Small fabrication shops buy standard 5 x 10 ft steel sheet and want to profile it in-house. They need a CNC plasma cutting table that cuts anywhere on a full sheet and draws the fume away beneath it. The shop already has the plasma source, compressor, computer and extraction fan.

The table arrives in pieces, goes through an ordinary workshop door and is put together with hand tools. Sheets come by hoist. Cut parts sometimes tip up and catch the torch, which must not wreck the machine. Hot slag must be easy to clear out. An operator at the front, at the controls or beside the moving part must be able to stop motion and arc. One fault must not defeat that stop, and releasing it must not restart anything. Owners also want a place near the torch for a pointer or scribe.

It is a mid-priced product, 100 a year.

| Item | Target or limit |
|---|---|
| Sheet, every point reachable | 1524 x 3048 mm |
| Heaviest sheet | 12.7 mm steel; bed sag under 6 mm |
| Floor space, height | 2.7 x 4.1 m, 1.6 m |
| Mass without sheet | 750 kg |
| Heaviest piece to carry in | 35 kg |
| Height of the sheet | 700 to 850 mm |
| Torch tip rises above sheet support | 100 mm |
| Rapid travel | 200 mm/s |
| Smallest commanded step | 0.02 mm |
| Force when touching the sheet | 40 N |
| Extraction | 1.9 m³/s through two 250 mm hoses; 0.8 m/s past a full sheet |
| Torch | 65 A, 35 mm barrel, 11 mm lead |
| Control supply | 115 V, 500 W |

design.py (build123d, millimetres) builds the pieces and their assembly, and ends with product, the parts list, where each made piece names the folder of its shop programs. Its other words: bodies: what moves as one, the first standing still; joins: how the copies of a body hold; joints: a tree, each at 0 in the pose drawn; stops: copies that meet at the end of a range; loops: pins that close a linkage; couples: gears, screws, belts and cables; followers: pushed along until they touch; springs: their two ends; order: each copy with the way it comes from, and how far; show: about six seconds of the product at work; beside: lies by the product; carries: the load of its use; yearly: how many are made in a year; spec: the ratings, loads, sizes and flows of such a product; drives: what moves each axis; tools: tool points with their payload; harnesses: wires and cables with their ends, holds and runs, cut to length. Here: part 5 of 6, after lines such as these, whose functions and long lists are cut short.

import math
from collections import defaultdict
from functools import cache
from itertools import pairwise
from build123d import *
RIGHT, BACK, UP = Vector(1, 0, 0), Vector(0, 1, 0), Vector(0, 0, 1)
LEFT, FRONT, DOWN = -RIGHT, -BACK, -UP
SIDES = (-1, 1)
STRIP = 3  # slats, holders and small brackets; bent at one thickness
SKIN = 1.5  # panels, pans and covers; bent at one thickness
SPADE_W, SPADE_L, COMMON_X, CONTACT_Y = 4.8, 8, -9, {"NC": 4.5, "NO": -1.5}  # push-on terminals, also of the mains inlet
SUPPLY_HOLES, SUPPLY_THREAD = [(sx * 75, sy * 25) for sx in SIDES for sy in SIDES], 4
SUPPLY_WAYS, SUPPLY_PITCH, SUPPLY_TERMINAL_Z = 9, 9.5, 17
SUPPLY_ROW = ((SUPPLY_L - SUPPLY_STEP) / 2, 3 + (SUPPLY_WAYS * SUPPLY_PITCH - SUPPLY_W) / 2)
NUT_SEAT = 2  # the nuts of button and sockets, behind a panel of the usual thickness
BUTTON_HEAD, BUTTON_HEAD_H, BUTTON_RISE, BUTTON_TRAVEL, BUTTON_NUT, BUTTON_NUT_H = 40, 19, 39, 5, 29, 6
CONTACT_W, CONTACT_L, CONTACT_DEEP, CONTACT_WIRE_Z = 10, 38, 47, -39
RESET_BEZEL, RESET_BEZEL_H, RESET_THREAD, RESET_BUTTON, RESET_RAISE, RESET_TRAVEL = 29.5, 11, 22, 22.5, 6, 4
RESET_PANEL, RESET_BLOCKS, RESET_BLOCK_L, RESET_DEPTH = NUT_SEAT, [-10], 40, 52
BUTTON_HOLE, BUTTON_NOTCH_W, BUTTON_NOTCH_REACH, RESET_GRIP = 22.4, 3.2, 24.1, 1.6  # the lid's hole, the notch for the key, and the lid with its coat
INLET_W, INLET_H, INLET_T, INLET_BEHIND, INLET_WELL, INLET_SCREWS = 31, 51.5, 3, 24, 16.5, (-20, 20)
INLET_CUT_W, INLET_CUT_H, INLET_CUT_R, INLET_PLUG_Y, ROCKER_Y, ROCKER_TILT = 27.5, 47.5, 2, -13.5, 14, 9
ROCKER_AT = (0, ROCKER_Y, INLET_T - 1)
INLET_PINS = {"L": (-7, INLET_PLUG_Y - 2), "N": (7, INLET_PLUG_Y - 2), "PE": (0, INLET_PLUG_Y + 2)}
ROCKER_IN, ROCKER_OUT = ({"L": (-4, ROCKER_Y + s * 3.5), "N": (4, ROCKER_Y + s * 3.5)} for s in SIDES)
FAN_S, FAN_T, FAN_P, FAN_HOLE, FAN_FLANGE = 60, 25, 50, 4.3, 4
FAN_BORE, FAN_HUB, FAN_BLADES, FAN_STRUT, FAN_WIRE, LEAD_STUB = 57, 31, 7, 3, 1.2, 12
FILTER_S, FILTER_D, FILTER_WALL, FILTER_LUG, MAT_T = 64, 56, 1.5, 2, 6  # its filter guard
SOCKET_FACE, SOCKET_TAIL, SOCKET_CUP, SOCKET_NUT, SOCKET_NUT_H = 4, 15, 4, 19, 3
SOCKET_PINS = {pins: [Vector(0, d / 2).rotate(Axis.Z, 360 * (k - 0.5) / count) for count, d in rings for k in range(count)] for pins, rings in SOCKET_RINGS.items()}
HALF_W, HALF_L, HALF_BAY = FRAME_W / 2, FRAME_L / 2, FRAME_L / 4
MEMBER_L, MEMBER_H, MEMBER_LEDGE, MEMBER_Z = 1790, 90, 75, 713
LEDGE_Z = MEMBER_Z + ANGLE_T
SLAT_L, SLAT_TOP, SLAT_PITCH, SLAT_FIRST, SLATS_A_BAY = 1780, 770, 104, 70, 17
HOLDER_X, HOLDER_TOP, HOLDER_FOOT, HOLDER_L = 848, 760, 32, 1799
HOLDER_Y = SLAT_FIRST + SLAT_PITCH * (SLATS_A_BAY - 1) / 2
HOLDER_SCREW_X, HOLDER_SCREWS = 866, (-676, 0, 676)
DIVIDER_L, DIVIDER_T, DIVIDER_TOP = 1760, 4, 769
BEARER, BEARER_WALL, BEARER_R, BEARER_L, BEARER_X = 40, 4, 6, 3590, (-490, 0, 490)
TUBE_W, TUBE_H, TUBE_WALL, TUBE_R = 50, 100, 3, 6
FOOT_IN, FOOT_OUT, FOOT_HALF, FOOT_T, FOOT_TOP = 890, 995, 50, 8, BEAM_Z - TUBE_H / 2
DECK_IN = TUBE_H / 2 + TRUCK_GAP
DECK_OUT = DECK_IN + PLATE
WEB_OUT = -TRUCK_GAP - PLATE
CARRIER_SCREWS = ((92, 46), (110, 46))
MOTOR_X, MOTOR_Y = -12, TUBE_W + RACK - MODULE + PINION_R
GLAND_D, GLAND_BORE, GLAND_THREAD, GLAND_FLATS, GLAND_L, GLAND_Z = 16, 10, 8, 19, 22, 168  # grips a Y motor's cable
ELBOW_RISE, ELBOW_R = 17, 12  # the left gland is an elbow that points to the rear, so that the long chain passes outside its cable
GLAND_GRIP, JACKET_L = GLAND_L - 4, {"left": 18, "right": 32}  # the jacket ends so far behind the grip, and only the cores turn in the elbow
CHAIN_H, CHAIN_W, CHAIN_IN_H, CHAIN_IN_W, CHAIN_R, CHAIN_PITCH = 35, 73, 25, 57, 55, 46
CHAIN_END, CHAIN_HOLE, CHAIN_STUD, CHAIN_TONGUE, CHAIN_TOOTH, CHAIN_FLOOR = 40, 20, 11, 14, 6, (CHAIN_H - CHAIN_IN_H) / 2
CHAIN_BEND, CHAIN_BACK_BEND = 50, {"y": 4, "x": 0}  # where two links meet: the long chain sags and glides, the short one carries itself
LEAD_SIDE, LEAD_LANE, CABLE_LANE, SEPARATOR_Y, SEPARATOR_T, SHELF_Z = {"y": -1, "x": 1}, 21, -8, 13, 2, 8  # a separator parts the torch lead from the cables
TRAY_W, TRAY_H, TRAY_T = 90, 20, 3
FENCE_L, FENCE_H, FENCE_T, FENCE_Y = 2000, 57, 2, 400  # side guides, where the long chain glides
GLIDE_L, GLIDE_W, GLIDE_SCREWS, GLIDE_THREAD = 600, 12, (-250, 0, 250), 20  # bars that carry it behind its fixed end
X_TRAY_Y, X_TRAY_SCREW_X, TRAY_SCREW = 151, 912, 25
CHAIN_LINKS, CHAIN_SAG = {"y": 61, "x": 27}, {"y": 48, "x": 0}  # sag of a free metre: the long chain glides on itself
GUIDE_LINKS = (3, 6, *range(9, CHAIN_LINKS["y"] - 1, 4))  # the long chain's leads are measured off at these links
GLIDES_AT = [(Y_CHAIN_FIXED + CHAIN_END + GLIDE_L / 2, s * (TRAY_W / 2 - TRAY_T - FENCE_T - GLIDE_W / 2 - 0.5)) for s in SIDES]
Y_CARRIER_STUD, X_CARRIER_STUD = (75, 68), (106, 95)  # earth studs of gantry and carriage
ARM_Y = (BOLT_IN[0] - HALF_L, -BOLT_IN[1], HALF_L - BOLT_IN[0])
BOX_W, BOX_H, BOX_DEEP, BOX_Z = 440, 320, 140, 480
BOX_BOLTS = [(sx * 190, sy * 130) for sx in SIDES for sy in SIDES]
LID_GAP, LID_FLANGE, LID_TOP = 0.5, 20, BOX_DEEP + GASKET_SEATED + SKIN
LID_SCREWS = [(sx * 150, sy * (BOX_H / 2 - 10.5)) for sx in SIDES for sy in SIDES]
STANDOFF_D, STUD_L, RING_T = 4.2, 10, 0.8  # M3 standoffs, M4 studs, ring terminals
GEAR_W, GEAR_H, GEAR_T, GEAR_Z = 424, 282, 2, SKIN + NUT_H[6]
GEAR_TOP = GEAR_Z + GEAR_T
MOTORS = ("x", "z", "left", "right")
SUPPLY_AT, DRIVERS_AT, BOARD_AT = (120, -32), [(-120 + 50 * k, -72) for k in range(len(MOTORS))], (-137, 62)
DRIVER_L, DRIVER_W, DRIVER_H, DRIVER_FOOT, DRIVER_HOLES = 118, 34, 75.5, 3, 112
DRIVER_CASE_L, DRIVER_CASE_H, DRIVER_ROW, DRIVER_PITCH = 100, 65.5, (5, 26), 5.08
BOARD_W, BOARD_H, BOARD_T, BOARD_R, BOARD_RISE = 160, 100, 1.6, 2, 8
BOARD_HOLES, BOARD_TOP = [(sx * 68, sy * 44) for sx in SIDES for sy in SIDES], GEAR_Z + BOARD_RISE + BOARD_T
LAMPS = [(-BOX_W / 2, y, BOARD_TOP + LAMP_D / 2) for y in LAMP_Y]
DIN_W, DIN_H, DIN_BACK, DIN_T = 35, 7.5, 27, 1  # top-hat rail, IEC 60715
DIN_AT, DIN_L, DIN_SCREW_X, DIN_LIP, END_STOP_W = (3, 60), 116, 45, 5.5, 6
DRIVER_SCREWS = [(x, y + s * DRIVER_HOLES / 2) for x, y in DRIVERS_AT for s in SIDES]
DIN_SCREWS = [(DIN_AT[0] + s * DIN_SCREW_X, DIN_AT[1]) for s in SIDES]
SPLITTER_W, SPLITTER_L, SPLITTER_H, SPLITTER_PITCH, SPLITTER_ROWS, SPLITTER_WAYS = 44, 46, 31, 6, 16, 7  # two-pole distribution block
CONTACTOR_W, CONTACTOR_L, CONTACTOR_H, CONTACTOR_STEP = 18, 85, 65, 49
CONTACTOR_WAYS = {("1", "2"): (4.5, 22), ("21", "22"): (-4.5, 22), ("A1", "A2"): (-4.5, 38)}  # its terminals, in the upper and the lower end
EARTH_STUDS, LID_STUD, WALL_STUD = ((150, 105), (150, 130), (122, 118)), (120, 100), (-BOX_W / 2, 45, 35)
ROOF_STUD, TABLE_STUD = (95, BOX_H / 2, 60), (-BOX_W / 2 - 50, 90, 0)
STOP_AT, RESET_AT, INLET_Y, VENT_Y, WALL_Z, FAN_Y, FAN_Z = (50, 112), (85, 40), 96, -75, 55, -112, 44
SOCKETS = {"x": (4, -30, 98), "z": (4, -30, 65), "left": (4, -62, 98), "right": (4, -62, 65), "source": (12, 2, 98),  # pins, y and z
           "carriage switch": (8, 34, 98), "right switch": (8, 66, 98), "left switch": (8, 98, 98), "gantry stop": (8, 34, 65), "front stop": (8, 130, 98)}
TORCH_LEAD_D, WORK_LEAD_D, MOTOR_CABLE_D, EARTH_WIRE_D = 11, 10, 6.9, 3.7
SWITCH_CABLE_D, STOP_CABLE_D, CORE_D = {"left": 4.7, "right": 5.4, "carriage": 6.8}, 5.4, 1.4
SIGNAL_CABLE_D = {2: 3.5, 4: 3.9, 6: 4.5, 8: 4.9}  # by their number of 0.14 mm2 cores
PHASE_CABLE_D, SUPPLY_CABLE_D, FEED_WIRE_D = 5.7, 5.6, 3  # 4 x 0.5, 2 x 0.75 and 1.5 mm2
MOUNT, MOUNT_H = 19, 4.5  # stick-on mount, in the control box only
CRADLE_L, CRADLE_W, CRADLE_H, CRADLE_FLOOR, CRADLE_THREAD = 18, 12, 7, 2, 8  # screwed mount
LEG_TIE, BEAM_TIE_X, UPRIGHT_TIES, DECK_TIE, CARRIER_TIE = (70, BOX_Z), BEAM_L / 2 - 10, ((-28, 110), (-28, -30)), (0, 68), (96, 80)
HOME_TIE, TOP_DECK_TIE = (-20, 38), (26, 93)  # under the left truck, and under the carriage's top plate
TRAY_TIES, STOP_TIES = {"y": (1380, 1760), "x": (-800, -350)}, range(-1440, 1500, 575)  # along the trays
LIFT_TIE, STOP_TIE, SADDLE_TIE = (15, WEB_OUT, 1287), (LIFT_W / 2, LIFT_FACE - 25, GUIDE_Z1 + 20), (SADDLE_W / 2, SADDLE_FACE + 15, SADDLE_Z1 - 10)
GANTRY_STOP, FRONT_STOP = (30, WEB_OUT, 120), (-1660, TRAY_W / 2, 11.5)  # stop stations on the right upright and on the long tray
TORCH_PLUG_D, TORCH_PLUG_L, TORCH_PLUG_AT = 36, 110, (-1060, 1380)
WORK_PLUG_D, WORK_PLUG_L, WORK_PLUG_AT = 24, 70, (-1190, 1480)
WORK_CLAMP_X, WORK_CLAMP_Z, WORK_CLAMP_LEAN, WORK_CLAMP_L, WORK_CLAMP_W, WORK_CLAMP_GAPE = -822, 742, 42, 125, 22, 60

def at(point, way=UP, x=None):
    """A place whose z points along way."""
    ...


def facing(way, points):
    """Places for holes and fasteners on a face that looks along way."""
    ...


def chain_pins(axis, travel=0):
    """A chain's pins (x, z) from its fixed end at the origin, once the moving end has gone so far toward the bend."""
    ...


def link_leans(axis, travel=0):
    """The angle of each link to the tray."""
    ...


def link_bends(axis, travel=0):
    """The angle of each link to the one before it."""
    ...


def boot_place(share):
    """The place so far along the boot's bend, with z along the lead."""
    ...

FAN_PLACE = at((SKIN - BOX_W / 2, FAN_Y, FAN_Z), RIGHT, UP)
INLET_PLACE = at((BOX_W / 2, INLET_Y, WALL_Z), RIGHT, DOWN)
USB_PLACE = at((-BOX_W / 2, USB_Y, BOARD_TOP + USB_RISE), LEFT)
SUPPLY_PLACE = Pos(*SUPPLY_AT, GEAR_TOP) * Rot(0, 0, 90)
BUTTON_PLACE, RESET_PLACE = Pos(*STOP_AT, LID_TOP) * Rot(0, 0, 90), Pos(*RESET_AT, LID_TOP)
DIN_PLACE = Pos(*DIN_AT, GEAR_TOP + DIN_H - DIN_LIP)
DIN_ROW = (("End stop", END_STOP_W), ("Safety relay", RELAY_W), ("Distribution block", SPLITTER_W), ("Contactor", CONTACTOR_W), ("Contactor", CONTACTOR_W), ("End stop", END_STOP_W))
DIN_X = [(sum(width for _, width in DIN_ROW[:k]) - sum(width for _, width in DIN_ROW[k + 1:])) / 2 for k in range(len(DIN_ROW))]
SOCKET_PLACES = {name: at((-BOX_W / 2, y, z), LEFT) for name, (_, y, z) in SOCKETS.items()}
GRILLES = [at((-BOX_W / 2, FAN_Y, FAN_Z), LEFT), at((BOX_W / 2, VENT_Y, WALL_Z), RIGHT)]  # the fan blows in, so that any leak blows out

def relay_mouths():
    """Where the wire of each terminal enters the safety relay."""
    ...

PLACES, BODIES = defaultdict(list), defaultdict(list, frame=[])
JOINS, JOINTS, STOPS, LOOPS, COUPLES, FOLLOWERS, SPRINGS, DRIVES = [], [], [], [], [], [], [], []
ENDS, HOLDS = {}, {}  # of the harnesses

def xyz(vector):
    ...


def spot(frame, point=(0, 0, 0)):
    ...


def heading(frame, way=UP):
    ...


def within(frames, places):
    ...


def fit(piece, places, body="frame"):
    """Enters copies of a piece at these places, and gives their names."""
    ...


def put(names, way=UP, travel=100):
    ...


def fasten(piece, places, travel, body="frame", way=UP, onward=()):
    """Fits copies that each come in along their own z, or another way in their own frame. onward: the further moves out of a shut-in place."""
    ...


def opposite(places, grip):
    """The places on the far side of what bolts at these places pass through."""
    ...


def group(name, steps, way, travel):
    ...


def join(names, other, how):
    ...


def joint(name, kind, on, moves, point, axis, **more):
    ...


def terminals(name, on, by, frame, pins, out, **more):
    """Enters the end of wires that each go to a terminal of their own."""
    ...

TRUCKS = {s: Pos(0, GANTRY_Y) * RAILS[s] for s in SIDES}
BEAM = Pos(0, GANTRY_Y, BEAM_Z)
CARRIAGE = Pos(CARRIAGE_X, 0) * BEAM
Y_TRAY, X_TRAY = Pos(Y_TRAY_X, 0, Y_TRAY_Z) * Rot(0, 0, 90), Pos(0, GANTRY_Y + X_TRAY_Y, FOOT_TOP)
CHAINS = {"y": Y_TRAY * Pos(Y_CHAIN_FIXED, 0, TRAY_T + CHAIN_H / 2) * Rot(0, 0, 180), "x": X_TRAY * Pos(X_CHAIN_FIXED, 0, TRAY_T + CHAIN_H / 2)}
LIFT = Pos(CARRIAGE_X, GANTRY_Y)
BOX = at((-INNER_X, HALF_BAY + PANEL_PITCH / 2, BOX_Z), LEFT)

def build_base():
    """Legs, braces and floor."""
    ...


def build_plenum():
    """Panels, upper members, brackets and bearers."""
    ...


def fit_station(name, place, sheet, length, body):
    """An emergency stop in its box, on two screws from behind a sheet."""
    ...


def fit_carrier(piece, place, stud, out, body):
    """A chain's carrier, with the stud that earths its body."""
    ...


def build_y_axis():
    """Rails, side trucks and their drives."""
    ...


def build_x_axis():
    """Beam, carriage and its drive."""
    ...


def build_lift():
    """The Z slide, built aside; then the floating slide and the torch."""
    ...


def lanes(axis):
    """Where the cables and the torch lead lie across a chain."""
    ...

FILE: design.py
def build_chain(axis, still, moving):
    """A drag chain, link by link from its tray on one body to its carrier on the next."""
    frame, pins, kind = CHAINS[axis], chain_pins(axis), f"{axis.upper()} chain link"
    first, last = frame * Pos(-CHAIN_END, 0), frame * Pos(pins[-1][0], 0, pins[-1][1]) * Rot(0, 180, 0)
    parts, before = fit("Chain fixed bracket", [first], still) + fit(kind, [frame], still), still  # the first link never leaves the tray
    for k, ((x, z), lean, bend) in list(enumerate(zip(pins, link_leans(axis), link_bends(axis))))[1:]:
        link, back = f"{axis} link {k}", CHAIN_BACK_BEND[axis] if k > 1 else 0  # the tray keeps the second from bending back
        parts += fit(kind, [frame * Pos(x, 0, z) * Rot(0, -lean, 0)], link)
        joint(link, "hinge", before, link, spot(frame, (x, 0, z)), heading(frame, FRONT), range=[round(-back - bend, 4) + 0.0, round(CHAIN_BEND - bend, 1)], limp=True)
        before = link
    parts += fit("Chain moving bracket", [last], moving)
    LOOPS.append({"between": [before, moving], "at": spot(last), "axis": heading(frame, FRONT)})
    for (name, y), z in zip(lanes(axis).items(), (-2, (TORCH_LEAD_D - CHAIN_IN_H) / 2 + 1)):
        HOLDS[f"{name} fixed"] = {"tie": parts[0], "at": spot(first, (-CHAIN_TONGUE / 2, y, z)), "along": heading(frame, RIGHT)}
        HOLDS[f"{name} moving"] = {"tie": parts[-1], "at": spot(last, (CHAIN_END + CHAIN_TONGUE / 2, y, z)), "along": heading(frame, RIGHT)}
    steps = [{"put": [part], "in_place": "opened"} for part in parts]  # each eye springs open over the next pin
    for piece, bracket, sheet, body in (("Button screw M6x8", first, TRAY_T, still), ("Lock nut M6", last, STRIP, moving)):
        steps += fasten(piece, within([bracket], facing(DOWN, [(CHAIN_END / 2, s * CHAIN_HOLE, -CHAIN_H / 2 - sheet) for s in SIDES])), 15, body)
    return steps


def build_long_tray():
    """The tray with its side guides and glide bars, built aside."""
    channel = fit("Y tray", [Y_TRAY])
    guides = fit("Chain guide", [Y_TRAY * at((FENCE_Y, s * (TRAY_W / 2 - TRAY_T), TRAY_T), FRONT * s) for s in SIDES])
    join(guides, channel[0], "weld")  # stitched along the top of the tray's walls
    bars = [Y_TRAY * Pos(x, y, TRAY_T) for x, y in GLIDES_AT]
    steps = [{"put": channel}, *put(guides, UP, 30), *put(fit("Glide bar", bars), UP, 70)]
    steps += fasten("Button screw M6x20", within(bars, facing(DOWN, [(x, 0, -TRAY_T) for x in GLIDE_SCREWS])), 25)
    return group("long tray", steps + fit_station("front stop", Y_TRAY * at(FRONT_STOP, BACK, UP), TRAY_T, 8, "frame"), LEFT, 120)


def build_chains():
    steps = build_long_tray() + put(fit("X tray", [X_TRAY], "gantry"), BACK, 120)
    for body, place, supports, under in (("frame", Y_TRAY, ARM_Y, STRIP), ("gantry", X_TRAY, (-X_TRAY_SCREW_X, X_TRAY_SCREW_X), FOOT_T)):
        screws = within([place], facing(UP, [(x, s * TRAY_SCREW, TRAY_T) for x in supports for s in SIDES]))
        steps += fasten("Countersunk screw M4x16", screws, 40, body) + fasten("Nut M4", opposite(screws, TRAY_T + under), 15, body)
    steps += fit_carrier("X chain carrier", CARRIAGE * Pos(0, 0, DECK_OUT), X_CARRIER_STUD, LEFT, "carriage")
    steps += fasten("Button screw M5x8", [CARRIAGE * Pos(x, y, DECK_OUT + STRIP) for x, y in CARRIER_SCREWS], 20, "carriage")
    return steps + build_chain("y", "frame", "gantry") + build_chain("x", "gantry", "carriage")


def mount(name, on, frame, point, face, along, d, path=()):
    """A stick-on mount, and its tie round a bundle of diameter d. path: the way out of a shut-in place."""
    place = frame * at(point, face, along)
    copy = fit("Tie mount", [place])
    join(copy, on, "glue")
    HOLDS[name] = {"tie": copy[0], "at": spot(place, (0, 0, MOUNT_H + d / 2)), "along": heading(frame, along)}
    return [{"put": copy, "path": [xyz(move) for move in path]}] if path else put(copy, heading(place), 10)


def cradle(name, body, frame, point, face, along, d, length=8, onward=()):
    """A cradle on an M4 screw of this length, and its tie round a bundle of diameter d."""
    place = frame * at(point, face, along)
    steps = fasten("Tie cradle", [place], 10, body, onward=onward)
    HOLDS[name] = {"tie": steps[0]["put"][0], "at": spot(place, (0, 0, CRADLE_H + d / 2)), "along": heading(frame, along)}
    return steps + fasten(f"Button screw M4x{length}", [place * Pos(0, 0, CRADLE_FLOOR)], 15, body, onward=onward)


def bundle(*sizes):
    """The diameter of cables that are tied together."""
    return round(1.2 * math.hypot(*sizes), 1) if len(sizes) > 1 else sizes[0]


def build_ties():
    """Cradles for the ties of cables and torch lead, the work clamp and the plugs for the plasma source."""
    pair = [CORE_D] * 2
    to_carriage = [MOTOR_CABLE_D, MOTOR_CABLE_D, SWITCH_CABLE_D["carriage"], EARTH_WIRE_D]
    to_right = [MOTOR_CABLE_D, SWITCH_CABLE_D["right"], STOP_CABLE_D]
    from_box = [*to_carriage, *to_right, MOTOR_CABLE_D, SWITCH_CABLE_D["left"]]
    steps = cradle("leg", "frame", Pos(), (-HALF_W, HALF_L - LEG_TIE[0], LEG_TIE[1]), LEFT, BACK, bundle(*from_box), 6)
    for axis, body, frame, cables in (("y", "frame", Y_TRAY, from_box), ("x", "gantry", X_TRAY, to_carriage)):
        for k, x in enumerate(TRAY_TIES[axis], 1):
            steps += cradle(f"{axis} tray {k}", body, frame, (x, CABLE_LANE, TRAY_T), UP, RIGHT, bundle(*cables), 5)
            steps += cradle(f"{axis} lead tray {k}", body, frame, (x, LEAD_LANE, TRAY_T), UP, RIGHT, TORCH_LEAD_D, 5)
    for k, x in enumerate(STOP_TIES):
        steps += cradle(f"tray side {k}", "frame", Y_TRAY, (x, *FRONT_STOP[1:]), BACK, RIGHT, STOP_CABLE_D, 5)
    for s, side in zip(SIDES, ("left", "right")):
        steps += cradle(f"{side} mouth", "gantry", BEAM, (s * BEAM_TIE_X, TUBE_W / 2, TUBE_WALL - TUBE_H / 2), UP, RIGHT, bundle(*to_right), 5, (RIGHT * s * 40,))
        for name, (x, z) in zip(("upright", "truck"), UPRIGHT_TIES):
            steps += cradle(f"{side} {name}", "gantry", TRUCKS[s], (x, WEB_OUT, z), FRONT, UP, SWITCH_CABLE_D[side])
    steps += cradle("under left truck", "gantry", TRUCKS[-1], (*HOME_TIE, -DECK_OUT), DOWN, BACK, bundle(*pair))
    steps += cradle("carrier", "carriage", CARRIAGE, (*CARRIER_TIE, DECK_OUT + STRIP), UP, RIGHT, SWITCH_CABLE_D["carriage"], 5)
    steps += cradle("behind carriage", "carriage", CARRIAGE, (*TOP_DECK_TIE, DECK_IN), DOWN, RIGHT, bundle(*pair * 2), 6)
    steps += cradle("under carriage", "carriage", CARRIAGE, (*DECK_TIE, -DECK_OUT), DOWN, BACK, bundle(*pair * 2))
    steps += cradle("lift back", "carriage", LIFT, LIFT_TIE, BACK, UP, MOTOR_CABLE_D)
    steps += cradle("lift side", "carriage", LIFT, STOP_TIE, RIGHT, BACK, bundle(*pair))
    steps += cradle("saddle side", "saddle", LIFT, SADDLE_TIE, RIGHT, UP, bundle(*pair))
    HOLDS["fan-out"] = {"at": [-928, 1725, BOX_Z], "along": xyz(BACK)}

    slat_y = SLAT_FIRST + (SLATS_A_BAY - 1) * SLAT_PITCH
    steps += put(fit("Work clamp", [Pos(WORK_CLAMP_X, slat_y, WORK_CLAMP_Z) * Rot(0, WORK_CLAMP_LEAN, 0)]), UP, 100)
    join(["Work clamp-1"], f"Slat-{2 * SLATS_A_BAY}", "clamp")
    return steps + put(fit("Torch plug", [at((*TORCH_PLUG_AT, TORCH_PLUG_D / 2), FRONT)]) + fit("Work plug", [at((*WORK_PLUG_AT, WORK_PLUG_D / 2), BACK)]))


def in_box(points, z, way=UP):
    return within([BOX], facing(way, [(x, y, z) for x, y in points]))


def press_in(piece, places, sheet, way, onward=(), body="frame"):
    """Clinch fasteners, pressed into a sheet from this way in their own frame."""
    steps = fasten(piece, places, 15, body, way, onward)
    join([name for step in steps for name in step["put"]], sheet, "press")
    return steps


def bonded(name, sheet, seat, thick, out, body="frame", stud_way=(), nut_way=()):
    """An earth stud, pressed into a sheet from behind the seat, with the nut for its ring terminal."""
    terminals(name, sheet, "ring M4", Pos(seat.position), {"1": (0, 0, 0)}, out, row=heading(seat))
    return press_in("Earth stud", [seat * Pos(0, 0, -thick)], sheet, DOWN, stud_way, body) + fasten("Nut M4", [seat * Pos(0, 0, RING_T)], 15, body, onward=nut_way)


def build_gear_plate():
    """Safety relay, terminals, contactors, supply, drivers and board on their plate, built aside."""
    posts = [(BOARD_AT[0] + x, BOARD_AT[1] + y) for x, y in BOARD_HOLES]
    supply, rail = BOX * SUPPLY_PLACE, BOX * DIN_PLACE
    steps = [{"put": fit("Gear plate", in_box([(0, 0)], GEAR_Z))}]
    steps += press_in("Standoff M3", in_box(posts, GEAR_Z), "Gear plate-1", DOWN)
    steps += press_in("Clinch nut M4", in_box(DRIVER_SCREWS + DIN_SCREWS, GEAR_Z, DOWN), "Gear plate-1", UP)
    for name, seat in zip(("earth stud", "bonding stud", "plate stud"), in_box(EARTH_STUDS, GEAR_TOP)):
        steps += bonded(name, "Gear plate-1", seat, GEAR_T, BACK)
    steps += fasten("Terminal rail", in_box([DIN_AT], GEAR_TOP), 20) + fasten("Button screw M4x6", in_box(DIN_SCREWS, GEAR_TOP + DIN_T), 15)
    for (piece, width), x in zip(DIN_ROW, DIN_X):
        steps += fasten(piece, [rail * Pos(x, 0)], DIN_L / 2 + width - x, way=RIGHT, onward=(LEFT * 150,))
    join(["End stop-1", "End stop-2"], "Terminal rail-1", "clamp")
    steps += put(fit("Power supply", [supply]) + fit("Supply terminal cover", [supply]), LEFT, 40)
    steps += fasten("Button screw M4x5", within([supply], facing(DOWN, [(x, y, -GEAR_T) for x, y in SUPPLY_HOLES])), 15)
    steps += fasten("Stepper driver", in_box(DRIVERS_AT, GEAR_TOP), 80)
    steps += fasten("Button screw M4x8", in_box(DRIVER_SCREWS, GEAR_TOP + DRIVER_FOOT), 80)
    steps += fasten("Motion board", in_box([BOARD_AT], GEAR_Z + BOARD_RISE), 80) + fasten("Button screw M3x8", in_box(posts, BOARD_TOP), 15)
    drivers, end, high, step_cable = PLACES["Stepper driver"], DRIVER_CASE_L / 2, DRIVER_CASE_H - 12, [SIGNAL_CABLE_D[6]]
    for k, driver in enumerate(drivers[:-1], 1):
        steps += mount(f"steps {k}", f"Stepper driver-{k}", driver, (0, -end, high), FRONT, RIGHT, bundle(*step_cable * (len(MOTORS) - k)))
    for k, driver in enumerate(drivers[:2], 1):
        steps += mount(f"phases {k}", f"Stepper driver-{k}", driver, (0, 0, DRIVER_CASE_H), UP, RIGHT, bundle(*[PHASE_CABLE_D] * (3 - k)))
    steps += mount("48 V", "Stepper driver-2", drivers[1], (0, end, high), BACK, RIGHT, SUPPLY_CABLE_D)
    for name, point, along, wires in (("steps from board", (-160, -45), BACK, step_cable * len(MOTORS)), ("steps to drivers", (-165, -95), BACK, step_cable * len(MOTORS)),
                                      ("feed", (85, 128), RIGHT, [FEED_WIRE_D] * 4), ("board feed", (-25, 130), RIGHT, [FEED_WIRE_D] * 2)):
        steps += mount(name, "Gear plate-1", BOX, (*point, GEAR_TOP), UP, along, bundle(*wires))
    return group("gear plate", steps, LEFT, 300)


def build_controls():
    case = [{"put": fit("Control box", [BOX])}]
    for s in SIDES:
        case += press_in("Clinch nut M4", in_box([(x, y) for x, y in LID_SCREWS if y * s > 0], BOX_DEEP - SKIN, DOWN), "Control box-1", UP, (DOWN * s * 30, LEFT * 50))
    case += bonded("wall stud", "Control box-1", BOX * at(WALL_STUD, LEFT), SKIN, DOWN, stud_way=(LEFT * 150,))
    case += bonded("roof stud", "Control box-1", BOX * at(ROOF_STUD, FRONT) * Pos(0, 0, SKIN), SKIN, BACK, nut_way=(DOWN * 20, LEFT * 150))
    steps = group("control box", case, LEFT, 300) + fasten("Button screw M6x20", in_box(BOX_BOLTS, -SKIN, DOWN), 150, onward=(UP * 600,))
    steps += fasten("Nut M6", in_box(BOX_BOLTS, SKIN), 25) + build_gear_plate() + fasten("Nut M6", in_box(BOX_BOLTS, GEAR_TOP), 25)

    fan, inlet = BOX * FAN_PLACE, BOX * INLET_PLACE
    steps += put(fit("Fan frame", [fan]) + fit("Fan leads", [fan]) + fit("Fan rotor", [fan], "fan"), LEFT, 300)
    intake, outlet = (within([BOX * grille], [Pos(sx * FAN_P / 2, sy * FAN_P / 2, FILTER_LUG) for sx in SIDES for sy in SIDES]) for grille in GRILLES)
    for place in within([BOX], GRILLES):
        steps += put(fit("Filter guard", [place]) + fit("Filter mat", [place]), heading(place), 20)
    steps += fasten("Fan screw", intake, 20) + fasten("Cap screw M5x10", outlet, 25, onward=(LEFT * 300,)) + fasten("Nut M5", opposite(outlet, FILTER_LUG + SKIN), 15, onward=(LEFT * 300,))
    steps += fasten("Light pipe", [BOX * at(LAMPS[0], LEFT)], 15) + fasten("USB collar", [BOX * USB_PLACE], 15)
    join(["Light pipe-1", "USB collar-1"], "Control box-1", "glue")
    steps += put(fit("Mains inlet", [inlet]) + fit("Mains rocker", [inlet * Pos(ROCKER_AT) * Rot(0, -ROCKER_TILT, 0)], "mains switch"), heading(inlet), 50)
    bolts = [inlet * Pos(x, 0, INLET_T) for x in INLET_SCREWS]
    steps += fasten("Countersunk screw M3x10", bolts, 15) + fasten("Nut M3", opposite(bolts, INLET_T + SKIN), 45, onward=(LEFT * 300,))

    for name, (pins, _, _) in SOCKETS.items():
        place = BOX * SOCKET_PLACES[name]
        parts = [fit(f"Socket {pins} {part}", [place])[0] for part in ("shell", "insert", "contacts")]
        steps += put(parts, BACK, 40) + fasten(f"Socket {pins} nut", [place * Pos(0, 0, NUT_SEAT - SKIN)], 25, way=DOWN, onward=(LEFT * 300,))
        JOINS.extend([[parts[1], parts[0], "crimp"], [parts[2], parts[1], "press"]])
        ENDS[f"{name} socket"] = {"on": parts[0], "by": f"M12 {pins}", "at": spot(place, (0, 0, SOCKET_FACE)), "out": xyz(BACK),
                                  "fitted_in_place": True, "keyed": "a coloured ring on plug and socket"}
        cups = {str(k): pin + DOWN * (SOCKET_TAIL + SOCKET_CUP) for k, pin in enumerate(SOCKET_PINS[pins], 1)}
        terminals(f"{name} cups", parts[2], "solder", place, cups, DOWN)
    steps += mount("fan wires", "Control box-1", BOX, (SKIN - BOX_W / 2, -20, FAN_Z - 4), RIGHT, BACK, bundle(FAN_WIRE, FAN_WIRE), (FRONT * 40, LEFT * 300))

    lid = [{"put": fit("Box lid", in_box([(0, 0)], LID_TOP, DOWN))}, *bonded("lid stud", "Box lid-1", *in_box([LID_STUD], LID_TOP - SKIN, DOWN), SKIN, DOWN)]
    lid += fasten("Lid gasket", in_box([(0, 0)], LID_TOP - SKIN, DOWN), 30)
    join(["Lid gasket-1"], "Box lid-1", "glue")
    for kind, button, body, grip in (("Stop", BOX * BUTTON_PLACE, "emergency stop", SKIN), ("Reset", BOX * RESET_PLACE, "reset", RESET_GRIP)):
        lid += put(fit(f"{kind} button body", [button]) + fit(f"{kind} button head", [button], body), LEFT, 30)
        lid += put(fit(f"{kind} button nut", [button * Pos(0, 0, NUT_SEAT - grip)]), RIGHT, 30) + put(fit(f"{kind} button contacts", [button]), RIGHT, 30)
    steps += group("lid", lid, LEFT, 200) + fasten("Button screw M4x8", in_box(LID_SCREWS, LID_TOP), 12)
    return steps


def control_joints():
    """The stop and reset buttons, the mains rocker and the fan."""
    fan, inlet, button, reset = within([BOX], [FAN_PLACE, INLET_PLACE, BUTTON_PLACE, RESET_PLACE])
    joint("reset", "slide", "frame", "reset", spot(reset, (0, 0, RESET_BEZEL_H)), RIGHT, range=[0, RESET_TRAVEL], holds_by=["Reset button body-1", "Reset button head-1"])
    joint("emergency stop", "slide", "frame", "emergency stop", spot(button, (0, 0, BUTTON_RISE)), RIGHT, range=[0, BUTTON_TRAVEL], holds_by=["Stop button body-1", "Stop button head-1"])
    joint("mains switch", "hinge", "frame", "mains switch", spot(inlet, ROCKER_AT), heading(inlet, BACK),
          range=[0, 2 * ROCKER_TILT], holds_by=["Mains inlet-1", "Mains rocker-1"])
    joint("fan", "hinge", "frame", "fan", spot(fan), heading(fan))


def build_bed():
    holders = fit("Slat holder", [Pos(sx * HOLDER_X, bay * HOLDER_Y, LEDGE_Z) * Rot(0, 0, 90 - 90 * sx) for bay in SIDES for sx in SIDES])
    steps = put(holders, UP, 60)
    steps += fasten("Button screw M5x8", facing(UP, [(sx * HOLDER_SCREW_X, bay * HALF_BAY + y, LEDGE_Z + STRIP) for sx in SIDES for bay in SIDES for y in HOLDER_SCREWS]), 20)
    slats = fit("Slat", facing(FRONT, [(0, bay * (SLAT_FIRST + k * SLAT_PITCH) + STRIP / 2, MEMBER_Z) for bay in SIDES for k in range(SLATS_A_BAY)]))
    divider = fit("Bay divider", [at((0, DIVIDER_T / 2, MEMBER_Z), FRONT)])
    for k in range(len(BEARER_X)):
        join(slats + divider, f"Bearer-{k + 1}", "rests")
    return steps + put(slats, UP, 110) + put(divider, UP, 110)

ORDER = build_base() + build_plenum() + build_controls() + build_bed() + build_y_axis() + build_x_axis() + build_lift() + build_chains() + build_ties()
control_joints()


# ---------------------------------------------------------------- wiring
# Supplies: mains 115 V 4 A through the inlet's 6.3 A fuse and two-pole switch to the enclosed supply;
# from it 48 V 7.3 A through two contactors in series and the distribution block to the four drivers, and straight to the motion board, which feeds fan and safety relay behind fuses;
# from the board an isolated 12 V 0.3 A for the switches and the source's signals; from the safety relay an isolated 24 V for its own loops;
# 65 A at 140 V and air at 6 bar from the plasma source, which stands apart. Its torch lead has a lane and ties of its own in both chains.
# Earth: from the inlet to a stud of its own in the gear plate; a second stud there serves supply and lid, and a third the box.
# From a stud in the box's wall, a wire bonds the table and, through both chains, gantry and carriage, so that no stray current passes the rollers.
# Each cable runs unbroken from its plug at the box, where the plug's shell earths its screen, to a plug or push-on terminals at its unit.
# Motors: x, z, left y and right y, 3 A a phase, each from its own driver by a 4-pin socket.
# Switches: one on the left truck, two on the right and four on the carriage, all closed at rest, by an 8-pin socket a group to the board's opto inputs.
# The 12-pin socket takes the source's cable: torch start, arc good and arc voltage divided by 50.
# Stops: each button, on the box, at the front and on the gantry, opens both channels of the safety relay, which trips on a short between them and locks out if only one opens.
# Its contacts feed the two contactors' coils (13, 23), the drivers' charging resistor (33) and the torch relay (43).
# It starts when the reset button is pressed and let go, and only if the mirror contacts show both contactors open.
# The coils hang on the drivers' side of the contactors, which thus close only once the resistor has charged the drivers. The controller stays on and reads relay and drivers' supply.

SWITCHES = {"left": ("left home switch",), "right": ("right home switch", "front limit switch"), "carriage": ("x home switch", "x limit switch", "z home switch", "float switch")}
PHASES = {"A+": "black", "A-": "green", "B+": "red", "B-": "blue"}
CORE_COLOURS = ("white", "brown", "green", "yellow", "grey", "pink", "blue", "red")  # DIN 47100
STEP_SIGNALS = ("step", "dir", "off")
SOURCE_NETS = ("START_A", "START_B", "ARC_GOOD_COM", "ARC_GOOD_NO", "ARC_POS", "ARC_NEG")
STOP_NETS = {name: [f"STOP_{channel}{k + side}" for channel in "AB" for side in (0, 1)] for k, name in enumerate(("box stop", "front stop", "gantry stop"))}  # each channel, in and out
STOP_PINS = (5, 6, 7, 8)  # of the stations' sockets
RELAY_NETS = {"13": "+48V_BUS", "23": "+48V_BUS", "34": "CHARGE", "33": "+48V_RELAY", "A1": "+48V_RELAY", "A2": "GND"}  # in the order of the board's pins
ENABLE_NETS = {"43": "+12V_ISO", "44": "HOLD"}


def net(*words):
    return "_".join(words).replace(" switch", "").replace(" ", "_").upper()


def switch_nets(group):
    return [net(switch, tab) for switch in SWITCHES[group] for tab in ENDS[switch]["pins"]]


def step_nets(motor):
    """Each of a driver's three inputs, and its return."""
    return [name for signal in STEP_SIGNALS for name in (net(motor, signal), "GND")]


def run(start, length, end, frame=Pos(), *points, **how):
    """A free length from one end or hold to the next, led through points of a frame."""
    return {"via": [start, length, *[spot(frame, point) for point in points], end], **how}


def harness(name, runs, **more):
    """A harness with the ends and holds that its runs name."""
    stations = [station for way in runs for station in way["via"] if isinstance(station, str)]
    return {"name": name, "ends": {k: ENDS[k] for k in ENDS if k in stations}, "holds": {k: HOLDS[k] for k in HOLDS if k in stations}, "runs": runs, **more}


def cable(kind, d, start, end, nets, colours=CORE_COLOURS, amps=0.01, start_pins=range(1, 9), end_pins=range(1, 9)):
    """A cable with a core for each net; kind begins with the cores' section."""
    return {"kind": f"{len(nets)}x{kind}", "d": d, "from": start, "to": end,
            "cores": [[name, str(a), str(b), colour, amps] for name, a, b, colour in zip(nets, start_pins, end_pins, colours)]}


def signal_cable(start, end, nets, kind="cable", **pins):
    return cable(f"0.14 {kind}", SIGNAL_CABLE_D[len(nets)], start, end, nets, **pins)


def phase_cable(kind, d, motor, start, end):
    return cable(kind, d, f"{motor} {start}", f"{motor} {end}", [f"{motor} {phase}" for phase in PHASES], PHASES.values(), 3)


def switch_cable(group):
    return cable("0.25 screened robot cable", SWITCH_CABLE_D[group], f"{group} switch socket", f"{group} switch cores", switch_nets(group))


def stop_cable(name):
    return cable("0.25 screened robot cable", STOP_CABLE_D, f"{name} socket", name, STOP_NETS[name], amps=0.05, start_pins=STOP_PINS)


def end_on(piece, point, out):
    place = PLACES[piece][0]
    return {"on": f"{piece}-1", "by": "mould", "at": spot(place, point), "out": heading(place, out)}


def chain_runs(axis, lane, **how):
    """Along a tray, then loose through its chain from the tie at one bracket to the tie at the other."""
    ties = sorted((f"{lane} tray {k + 1}" for k in range(len(TRAY_TIES[axis]))), reverse=axis == "y") + [f"{lane} fixed"]
    runs = [run(a, round(math.dist(HOLDS[a]["at"], HOLDS[b]["at"])) - 3, b, **how) for a, b in pairwise(ties)]
    marks = {f"{lane} fixed": -CHAIN_END - CHAIN_TONGUE / 2}
    for k in GUIDE_LINKS if CHAIN_SAG[axis] else ():
        link, name = PLACES["Y chain link"][k], f"{lane} link {k}"
        HOLDS[name] = {"by": f"Y chain link-{k + 1}", "at": spot(link, (CHAIN_PITCH / 2, lanes(axis)[lane], 0)), "along": heading(link, RIGHT)}
        marks[name] = (k + 0.5) * CHAIN_PITCH
    marks[f"{lane} moving"] = CHAIN_LINKS[axis] * CHAIN_PITCH + CHAIN_END + CHAIN_TONGUE / 2
    return runs + [run(a, marks[b] - marks[a], b, **({} if CHAIN_SAG[axis] else {"chain": True})) for a, b in pairwise(marks)]


def machine_harness():
    for s, side in zip(SIDES, ("left", "right")):
        ENDS[f"{side} switch cores"] = {"by": "strip", "at": spot(TRUCKS[s], (UPRIGHT_TIES[0][0], -19, 10)), "along": xyz(DOWN), "body": "gantry"}
    ENDS["carriage switch cores"] = {"by": "strip", "at": xyz(Vector(HOLDS["carrier"]["at"]) + RIGHT * 25), "along": xyz(RIGHT), "body": "carriage"}
    HOLDS["gantry fork"] = {"at": xyz(Vector(HOLDS["y moving"]["at"]) + BACK * 25), "along": xyz(BACK)}
    cables = [*[phase_cable("0.75 screened robot cable", MOTOR_CABLE_D, motor, "socket", "cores" if f"{motor} cores" in ENDS else "motor") for motor in MOTORS],
              stop_cable("gantry stop")]
    wires = [["PE", f"{a} stud.1", f"{b} stud.1", "2.5 mm2 green-yellow flex"] for a, b in pairwise(("wall", "table", "gantry", "carriage"))]
    wires += [[f"{side} {phase}", f"{side} cores.{k}", f"{side} motor.{k}", f"0.75 mm2 {colour} flex", 3]
              for side in ("left", "right") for k, (phase, colour) in enumerate(PHASES.items(), 1)]
    for group in SWITCHES:
        cables.append(switch_cable(group))
        tabs = [(switch, tab) for switch in SWITCHES[group] for tab in ENDS[switch]["pins"]]
        wires += [[net(switch, tab), f"{group} switch cores.{k + 1}", f"{switch}.{tab}", f"0.25 mm2 {CORE_COLOURS[k]} flex", 0.01] for k, (switch, tab) in enumerate(tabs)]

    plugs = {"x": 155, "z": 140, "left": 170, "right": 150, "carriage switch": 155, "right switch": 170, "left switch": 190, "gantry stop": 140}
    runs = [*[run("fan-out", length, f"{name} socket") for name, length in plugs.items()],
            run("fan-out", 160, "table stud"),
            run("table stud", 100, "wall stud"),
            run("leg", 35, "fan-out"),
            run("y tray 2", 580, "leg", Pos(), (-1090, 1860, 740), (-1015, 1930, 610), cover="braid"),
            *chain_runs("y", "y", cover="braid"),
            run("y moving", 25, "gantry fork"),
            run("gantry fork", 220, "gantry stud", BEAM, (-1090, 220, -55), (-1060, 230, -60), (-1035, 180, -42)),
            run("gantry fork", 385, "x tray 1", X_TRAY, (-1040, 75, 45), cover="braid"),
            *chain_runs("x", "x", cover="braid"),
            run("x moving", 90, "carriage stud"),
            run("x moving", 155, "x motor", LIFT, (0, 175, 1190)),
            run("x moving", 265, "lift back", LIFT, (48, 95, 1160), (45, 30, 1195)),
            run("lift back", 155, "z motor"),
            run("x moving", 140, "carrier", CARRIAGE, (35, 112, 82)),
            run("carrier", 25, "carriage switch cores"),
            run("gantry fork", 335, "left mouth", BEAM, (-1045, 200, -25), (-995, 110, -25), cover="braid"),
            run("gantry fork", 235, "left gland", TRUCKS[-1], (-205, -52, 205), (-160, -28, 170), (-90, WEB_OUT - ELBOW_RISE, GLAND_Z)),
            run("gantry fork", 265, "left upright", TRUCKS[-1], (-190, -55, 195), (-100, -25, 160)),
            run("left mouth", 1850, "right mouth", cover="braid"),
            run("right mouth", 275, "right gland", TRUCKS[1], (0, -20, 250), (-10, -75, 210)),
            run("right mouth", 155, "gantry stop", TRUCKS[1], (30, 10, 248)),
            run("right mouth", 255, "right upright", TRUCKS[1], (-10, 30, 244), (-35, -20, 215), (-35, -19, 165)),
            *[run(f"{side} upright", 100, f"{side} switch cores") for side in ("left", "right")],
            *[run(f"{side} gland", length, f"{side} cores") for side, length in JACKET_L.items()]]
    in_elbow, to_motor = ([(x, y, GLAND_Z) for x, y in way] for way in (((-24, WEB_OUT - ELBOW_RISE), (-15.5, -22.5), (MOTOR_X, -14), (MOTOR_X, 0)), ((15, 28), (40, 55))))
    braided = [run("left cores", 150, "left motor", TRUCKS[-1], *in_elbow, *to_motor),
               run("right cores", 105, "right motor", TRUCKS[1], *to_motor),
               *[run(f"{side} switch cores", 40, f"{side} truck") for side in ("left", "right")],
               run("left truck", 112, "under left truck", TRUCKS[-1], (-27, -18, -76), (-24, -4, -88), (-22, 12, -80)),
               run("under left truck", 95, "left home switch", TRUCKS[-1], (-28, 52, -76), (-48, 44, -88)),
               *[run("right truck", length, switch, TRUCKS[1], (k * 50, -22, -88), (k * 72, 22, -88)) for k, switch, length in ((1, "right home switch", 195), (-1, "front limit switch", 155))],
               run("carriage switch cores", 195, "lift side", LIFT, (135, 60, 1150), (80, 20, 1180)),
               run("lift side", 85, "z home switch", LIFT, (56, -72, 1194), (38, -80, 1198)),
               run("carriage switch cores", 310, "saddle side", LIFT, (155, 50, 1140), (130, -20, 1180), (75, -70, 1160), (57, -75, 1110)),
               run("saddle side", 175, "float switch", LIFT, (68, -82, 1010), (66, -88, 965), (48, -92, 955)),
               run("carriage switch cores", 150, "behind carriage", CARRIAGE, (136, 84, 62), (120, 90, 44), (60, 93, 44)),
               run("behind carriage", 143, "under carriage", CARRIAGE, (10, 92, 28), (5, 90, -20), (2, 90, -60)),
               run("under carriage", 100, "x home switch", CARRIAGE, (-35, 45, -82)),
               run("under carriage", 105, "x limit switch", CARRIAGE, (35, 45, -82))]
    return harness("Machine", runs + [{**r, "cover": "braid"} for r in braided], wires=wires, cables=cables)


def torch_harness():
    ENDS.update({"torch": end_on("Torch lead end", spot(boot_place(1)), heading(boot_place(1))), "source": end_on("Torch plug", (0, 0, 0), DOWN)})
    runs = [run("y lead tray 2", 1210, "source", Pos(), (-1125, 1920, 640), (-1100, 1860, 300), (-1070, 1600, 30)),
            *chain_runs("y", "y lead"),
            run("y lead moving", 435, "x lead tray 1", X_TRAY, (-1060, 110, 30)),
            *chain_runs("x", "x lead"),
            run("x lead moving", 630, "torch", LIFT, (-60, 155, 1135), (-165, 50, 1130), (-175, -25, 1185), (-100, -100, 1243))]
    return harness("Torch lead", runs, cables=[{"kind": "black plasma torch cable 65 A, fine-stranded", "d": TORCH_LEAD_D, "from": "source", "to": "torch", "amps": 65}])


def front_stop_harness():
    ties = [f"tray side {k}" for k in range(len(STOP_TIES))]
    runs = [run("front stop", 140, ties[0]), *[run(a, STOP_TIES.step - 3, b) for a, b in pairwise(ties)],
            run(ties[-1], 470, "front stop socket", Pos(), (-1165, 1580, 735), (-1090, 1690, 660))]
    return harness("Front stop", runs, cables=[stop_cable("front stop")])


def work_lead():
    """The clamp is parked on the last slat; its lead reaches a sheet anywhere on the bed."""
    way = (-690, 1820, 860), (-680, 1875, 700), (-700, 1885, 150), (-850, 1900, 8), (-970, 1750, 6), (-970, 330, 6), (-1080, 200, 6), (-1190, 330, 6)
    return {"name": "Work lead", "ends": {"clamp": end_on("Work clamp", (0, WORK_CLAMP_GAPE / 2, WORK_CLAMP_L), UP), "source": end_on("Work plug", (0, 0, 0), DOWN)},
            "runs": [run("clamp", 4400, "source", Pos(), *way)],
            "cables": [{"kind": "25 mm2 welding cable", "d": WORK_LEAD_D, "from": "source", "to": "clamp", "amps": 65}]}


def plate_harness(name, runs, wires=(), cables=()):
    """Laid on the bench, before the gear plate goes into the box."""
    return harness(name, runs, wires=list(wires), cables=list(cables), after=HOLDS["board feed"]["tie"])


def box_harness(name, runs, wires=(), cables=()):
    """Laid in the open box."""
    return harness(name, runs, wires=list(wires), cables=list(cables), after=HOLDS["fan wires"]["tie"])


def board_plug(name, ref, **more):
    ENDS[name] = {"board": "Motion board-1", "ref": ref, **more}


def supply_screws(name, ways):
    """Forks under the supply's screws, which are counted from the mains end: L, N, earth, three of 0 V and three of +48 V."""
    x, y = SUPPLY_ROW
    pins = {pin: (x, y + (k - SUPPLY_WAYS // 2) * SUPPLY_PITCH, SUPPLY_TERMINAL_Z) for pin, k in ways.items()}
    terminals(name, "Power supply-1", "fork", BOX * SUPPLY_PLACE, pins, RIGHT, row=heading(BOX))


def block_ways(name, ways, poles="PM"):
    pins = {f"{pole}{k}": ((k - (SPLITTER_WAYS + 1) / 2) * SPLITTER_PITCH, s * SPLITTER_ROWS / 2, SPLITTER_H) for k in ways for pole, s in (("P", 1), ("M", -1)) if pole in poles}
    terminals(name, "Distribution block-1", "ferrule", PLACES["Distribution block"][0], pins, UP)


def driver_ways(name, k, row, ways):
    """Ferrules in a row of driver k. Row 1: 0 V, +48 V, A+, A-, B+, B-. Row -1: step, direction and disable, each + and -."""
    pins = {str(pin): (DRIVER_ROW[0], row * DRIVER_ROW[1] + (3.5 - way) * DRIVER_PITCH, DRIVER_H) for pin, way in enumerate(ways, 1)}
    terminals(name, f"Stepper driver-{k}", "ferrule", PLACES["Stepper driver"][k - 1], pins, UP)


def contactor_way(name, k, way):
    """A ferrule in contactor k."""
    mouth = {way: Vector(x, s * CONTACTOR_L / 2, z) for pair, (x, z) in CONTACTOR_WAYS.items() for way, s in zip(pair, (1, -1))}[way]
    terminals(name, f"Contactor-{k}", "ferrule", PLACES["Contactor"][k - 1], {way: mouth}, BACK if mouth.Y > 0 else FRONT)


def relay_ways(name, *ways):
    """Ferrules in one end of the safety relay."""
    mouths = relay_mouths()
    terminals(name, "Safety relay-1", "ferrule", PLACES["Safety relay"][0], {way: mouths[way] for way in ways}, BACK if mouths[ways[0]].Y > 0 else FRONT)


def button_ways(kind, place, blocks):
    """Ferrules in both ends of a lid button's contact blocks, which stand at these x."""
    for end, way in (("in", BACK), ("out", FRONT)):
        pins = {channel: way * CONTACT_L / 2 + Vector(x, 0, CONTACT_WIRE_Z) for channel, x in zip("AB", blocks)}
        terminals(f"{kind.lower()} {end}", f"{kind} button contacts-1", "ferrule", BOX * place, pins, way)


def mains_harnesses():
    for name, tabs, poles in (("inlet", INLET_PINS, ["L", "N"]), ("inlet earth", INLET_PINS, ["PE"]),
                              ("switch in", ROCKER_IN, ["L", "N"]), ("switch out", ROCKER_OUT, ["L", "N"])):
        terminals(name, "Mains inlet-1", "spade 4.8", BOX * INLET_PLACE, {pole: (*tabs[pole], -INLET_BEHIND - SPADE_L / 2) for pole in poles}, DOWN)
    supply_screws("supply in", {"L": 0, "N": 1})
    supply_screws("supply earth", {"1": 2})
    live, neutral, earth = (f"AWG18 {colour} 600 V" for colour in ("black", "white", "green-yellow"))
    return [box_harness("Inlet links", [run("inlet", 45, "switch in")], [["L", "inlet.L", "switch in.L", live, 4], ["N", "inlet.N", "switch in.N", neutral, 4]]),
            box_harness("Mains", [run("switch out", 75, "supply in")], [["L_ON", "switch out.L", "supply in.L", live, 4], ["N_ON", "switch out.N", "supply in.N", neutral, 4]]),
            box_harness("Earth", [run("inlet earth", 100, "earth stud")], [["PE", "inlet earth.PE", "earth stud.1", earth]]),
            box_harness("Box earth", [run("plate stud", 90, "roof stud")], [["PE", "plate stud.1", "roof stud.1", earth]]),
            box_harness("Bonding", [run("bonding stud", 75, "supply earth"), run("bonding stud", 520, "lid stud", BOX, (100, 90, 70), (90, -70, 85), (130, -90, 100), (140, 0, 115))],  # the lid reaches the floor
                        [["PE", "bonding stud.1", "supply earth.1", earth], ["PE", "bonding stud.1", "lid stud.1", earth]])]


def power_harnesses():
    """48 V from the supply to drivers, board and fan, and the phases from the drivers to their sockets."""
    def pair(plus, minus, end, size, amps):
        return [["+48V", plus, f"{end}.2", f"{size} mm2 red", amps], ["GND", minus, f"{end}.1", f"{size} mm2 blue", amps]]

    supply_screws("supply out", {"1": 5, "2": 6})
    supply_screws("supply spare", {"1": 3, "2": 8})
    for name, k, way in (("contactor in", 2, "1"), ("link in", 2, "2"), ("link out", 1, "2"), ("contactor out", 1, "1")):
        contactor_way(name, k, way)
    block_ways("block return", [7], "M")
    block_ways("block feed", [7], "P")
    block_ways("block charge", [6], "P")
    block_ways("block drivers", [1, 2, 3, 4])
    board_plug("board supply", "J1")
    board_plug("board fan", "J2", after="Fan leads-1")
    ENDS["fan"] = {"on": "Fan leads-1", "by": "lead", "at": spot(BOX * FAN_PLACE, (0, -FAN_S / 2 - LEAD_STUB, FAN_WIRE / 2)), "out": heading(BOX * FAN_PLACE, FRONT)}
    feeds, phases = [], []
    for k, motor in enumerate(MOTORS, 1):
        driver_ways(f"{motor} supply", k, 1, (1, 2))
        driver_ways(f"{motor} phases", k, 1, (3, 4, 5, 6))
        feeds.append(cable("0.75 cable", SUPPLY_CABLE_D, "block drivers", f"{motor} supply", ("GND", "+48V_RUN"), ("blue", "red"), 1.8, (f"M{k}", f"P{k}")))
        phases.append(phase_cable("0.5 cable", PHASE_CABLE_D, motor, "phases", "cups"))
    HOLDS["48 V fork"] = {"at": spot(BOX, (-8, 25, 105)), "along": heading(BOX, FRONT)}
    runs = [run("supply out", 70, "feed"), run("supply spare", 70, "feed"), run("feed", 52, "contactor in"), run("feed", 190, "block return", BOX, (58, 120, 60), (40, 80, 90), (18, 55, 80)),
            run("feed", 110, "board feed", cover="twisted"), run("block charge", 125, "board feed", BOX, (6, 85, 68), (4, 115, 35)),
            run("board feed", 120, "board supply", BOX, (-55, 120, 30), (-60, 85, 55), cover="twisted")]
    wires = pair("contactor in.1", "block return.M7", "supply out", 1.5, 7.3) + pair("supply spare.2", "supply spare.1", "board supply", 0.75, 0.4)
    wires.append(["+48V_RUN", "block charge.P6", "board supply.3", "0.75 mm2 orange", 0.1])
    return [plate_harness("48 V feed", runs, wires),
            plate_harness("48 V link", [run("link in", 50, "link out", BOX, (41, -2, 22))], [["+48V_LINK", "link in.2", "link out.2", "1.5 mm2 red", 7.3]]),
            plate_harness("48 V switched", [run("contactor out", 135, "block feed", BOX, (30, 128, 55), (14, 105, 80))], [["+48V_RUN", "contactor out.1", "block feed.P7", "1.5 mm2 red", 7.3]]),
            plate_harness("Drivers' supply", [run("block drivers", 73, "48 V fork", cover="ties"), run("48 V fork", 95, "48 V"), run("48 V", 125, "x supply"),
                                              *[run("48 V fork", length, f"{motor} supply") for motor, length in zip(MOTORS[1:], (100, 85, 95))]], cables=feeds),
            box_harness("X phases", [run("x phases", 110, "x cups")], cables=phases[:1]),
            box_harness("Z phases", [run("z phases", 165, "z cups")], cables=phases[1:2]),
            box_harness("Y phases", [run("right phases", 135, "phases 2"), run("phases 2", 50, "phases 1"), run("left phases", 135, "phases 1"),
                                     run("phases 1", 86, "left cups"), run("phases 1", 86, "right cups")], cables=phases[2:]),
            box_harness("Fan", [run("fan", 55, "fan wires"), run("fan wires", 85, "board fan")],
                        [["GND", "board fan.1", "fan.1", "AWG26 black", 0.07], ["+48V_FUSED", "board fan.2", "fan.2", "AWG26 red", 0.07]])]


def signal_harnesses():
    steps = []
    for k, motor in enumerate(MOTORS, 1):
        board_plug(f"board {motor}", f"J{k + 2}", keyed="a marker sleeve with the axis's name")
        driver_ways(f"{motor} inputs", k, -1, range(1, 7))
        steps.append(signal_cable(f"board {motor}", f"{motor} inputs", step_nets(motor)))
    runs = [run("steps from board", 50, "steps to drivers"), *[run("steps from board", length, f"board {motor}") for motor, length in zip(MOTORS, (90, 100, 110, 125))],
            run("steps to drivers", 170, "x inputs"), run("steps to drivers", 85, "steps 1"), *[run(f"steps {k}", 50, f"steps {k + 1}") for k in (1, 2)],
            *[run(f"steps {k}", 105, f"{motor} inputs") for k, motor in enumerate(MOTORS[1:], 1)]]
    harnesses = [plate_harness("Steps", runs, cables=steps)]
    tails = {**{f"{group} switch": switch_nets(group) for group in SWITCHES}, "source": SOURCE_NETS}
    for (name, nets), ref, length in zip(tails.items(), ("J7", "J8", "J9", "J10"), (105, 95, 110, 100)):
        board_plug(f"board {name}", ref, after="@gear plate", keyed="a marker sleeve with the socket's name")  # plugged before the sockets stand over it
        harnesses.append(box_harness(f"{name.capitalize()} tail", [run(f"{name} cups", length, f"board {name}")], cables=[signal_cable(f"{name} cups", f"board {name}", nets)]))
    return harnesses


def relay_harnesses():
    """The safety relay's supply and contacts, and the contactors' coils."""
    harnesses, wire = [], "AWG22 violet"
    for name, ref, nets, length, way in (("feed", "J11", RELAY_NETS, 130, [(-85, 118, 75), (-55, 138, 86)]), ("enable", "J14", ENABLE_NETS, 135, [(-110, 25, 60), (-60, -2, 78)])):
        board_plug(f"{name} plug", ref)
        relay_ways(f"relay {name}", *nets)
        harnesses.append(plate_harness(f"Relay {name}", [run(f"{name} plug", length, f"relay {name}", BOX, *way)],
                                       [[signal, f"{name} plug.{k}", f"relay {name}.{pin}", wire, 0.2] for k, (pin, signal) in enumerate(nets.items(), 1)]))
    relay_ways("relay coils", "14", "24")
    block_ways("block coils", [5, 6], "M")
    for k in (1, 2):
        for name, way in (("coil", "A1"), ("coil return", "A2"), ("mirror link", "21")):
            contactor_way(f"{name} {k}", k, way)
    return [*harnesses,
            plate_harness("Coils", [run("relay coils", 105, "coil 1", BOX, (-5, 125, 80)), run("relay coils", 130, "coil 2", BOX, (5, 138, 82))],
                          [[f"COIL_{k}", f"relay coils.{k}4", f"coil {k}.A1", wire, 0.05] for k in (1, 2)]),
            plate_harness("Coil returns", [run("block coils", 85, "coil return 1", BOX, (8, 25, 66), (12, 2, 56)), run("block coils", 110, "coil return 2", BOX, (8, 25, 68), (25, -6, 62))],
                          [["GND", f"block coils.M{k + 4}", f"coil return {k}.A2", "AWG22 blue", 0.05] for k in (1, 2)]),
            plate_harness("Mirror link", [run("mirror link 1", 40, "mirror link 2", BOX, (32, 116, 22))], [["RESET_2", "mirror link 1.21", "mirror link 2.21", "AWG22 white", 0.05]])]


def stop_harness():
    """Both channels, from the safety relay through the lid's button and the two stations' sockets and back; and the reset loop. The lid reaches the floor on its branch."""
    relay_ways("relay loops", "S11", "S12", "S21", "S22", "S33", "S34")
    button_ways("Stop", BUTTON_PLACE, [s * CONTACT_W / 2 for s in SIDES])
    button_ways("Reset", RESET_PLACE, RESET_BLOCKS)
    for k in (1, 2):
        contactor_way(f"mirror {k}", k, "22")
    for name, point, along in (("loop fork", (-50, -12, 128), LEFT), ("socket fork", (-130, 60, 112), LEFT), ("button fork", (55, -15, 122), BACK)):
        HOLDS[name] = {"at": spot(BOX, point), "along": heading(BOX, along)}
    wires = [[f"RESET_{k}", a, b, "AWG24 white", 0.05] for k, a, b in ((0, "relay loops.S33", "reset in.A"), (1, "reset out.A", "mirror 2.22"), (3, "mirror 1.22", "relay loops.S34"))]
    for k, (channel, colour) in enumerate((("A", "orange"), ("B", "grey"))):
        into, out = STOP_PINS[2 * k:2 * k + 2]
        loop = [f"relay loops.S{k + 1}1", f"stop in.{channel}", f"stop out.{channel}", *[f"{name} stop cups.{pin}" for name in ("front", "gantry") for pin in (into, out)], f"relay loops.S{k + 1}2"]
        wires += [[f"STOP_{channel}{n}", a, b, f"AWG24 {colour}", 0.05] for n, (a, b) in enumerate(zip(loop[::2], loop[1::2]))]
    runs = [run("relay loops", 55, "loop fork"), run("loop fork", 165, "mirror 1", BOX, (5, -8, 110), (18, -12, 50)), run("loop fork", 180, "mirror 2", BOX, (20, -8, 110), (40, -12, 50)),
            run("loop fork", 115, "socket fork", BOX, (-90, 25, 120)), run("socket fork", 110, "front stop cups"), run("socket fork", 100, "gantry stop cups"),
            run("loop fork", 340, "button fork", BOX, (-95, -55, 128), (-55, -125, 128), (40, -115, 128), cover="sleeve"),
            *[run("button fork", length, end) for end, length in (("stop in", 155), ("stop out", 155), ("reset in", 110), ("reset out", 55))]]
    return box_harness("Stop loops", runs, wires)


def copies(piece, shape):
    return [place * shape for place in PLACES[piece]]
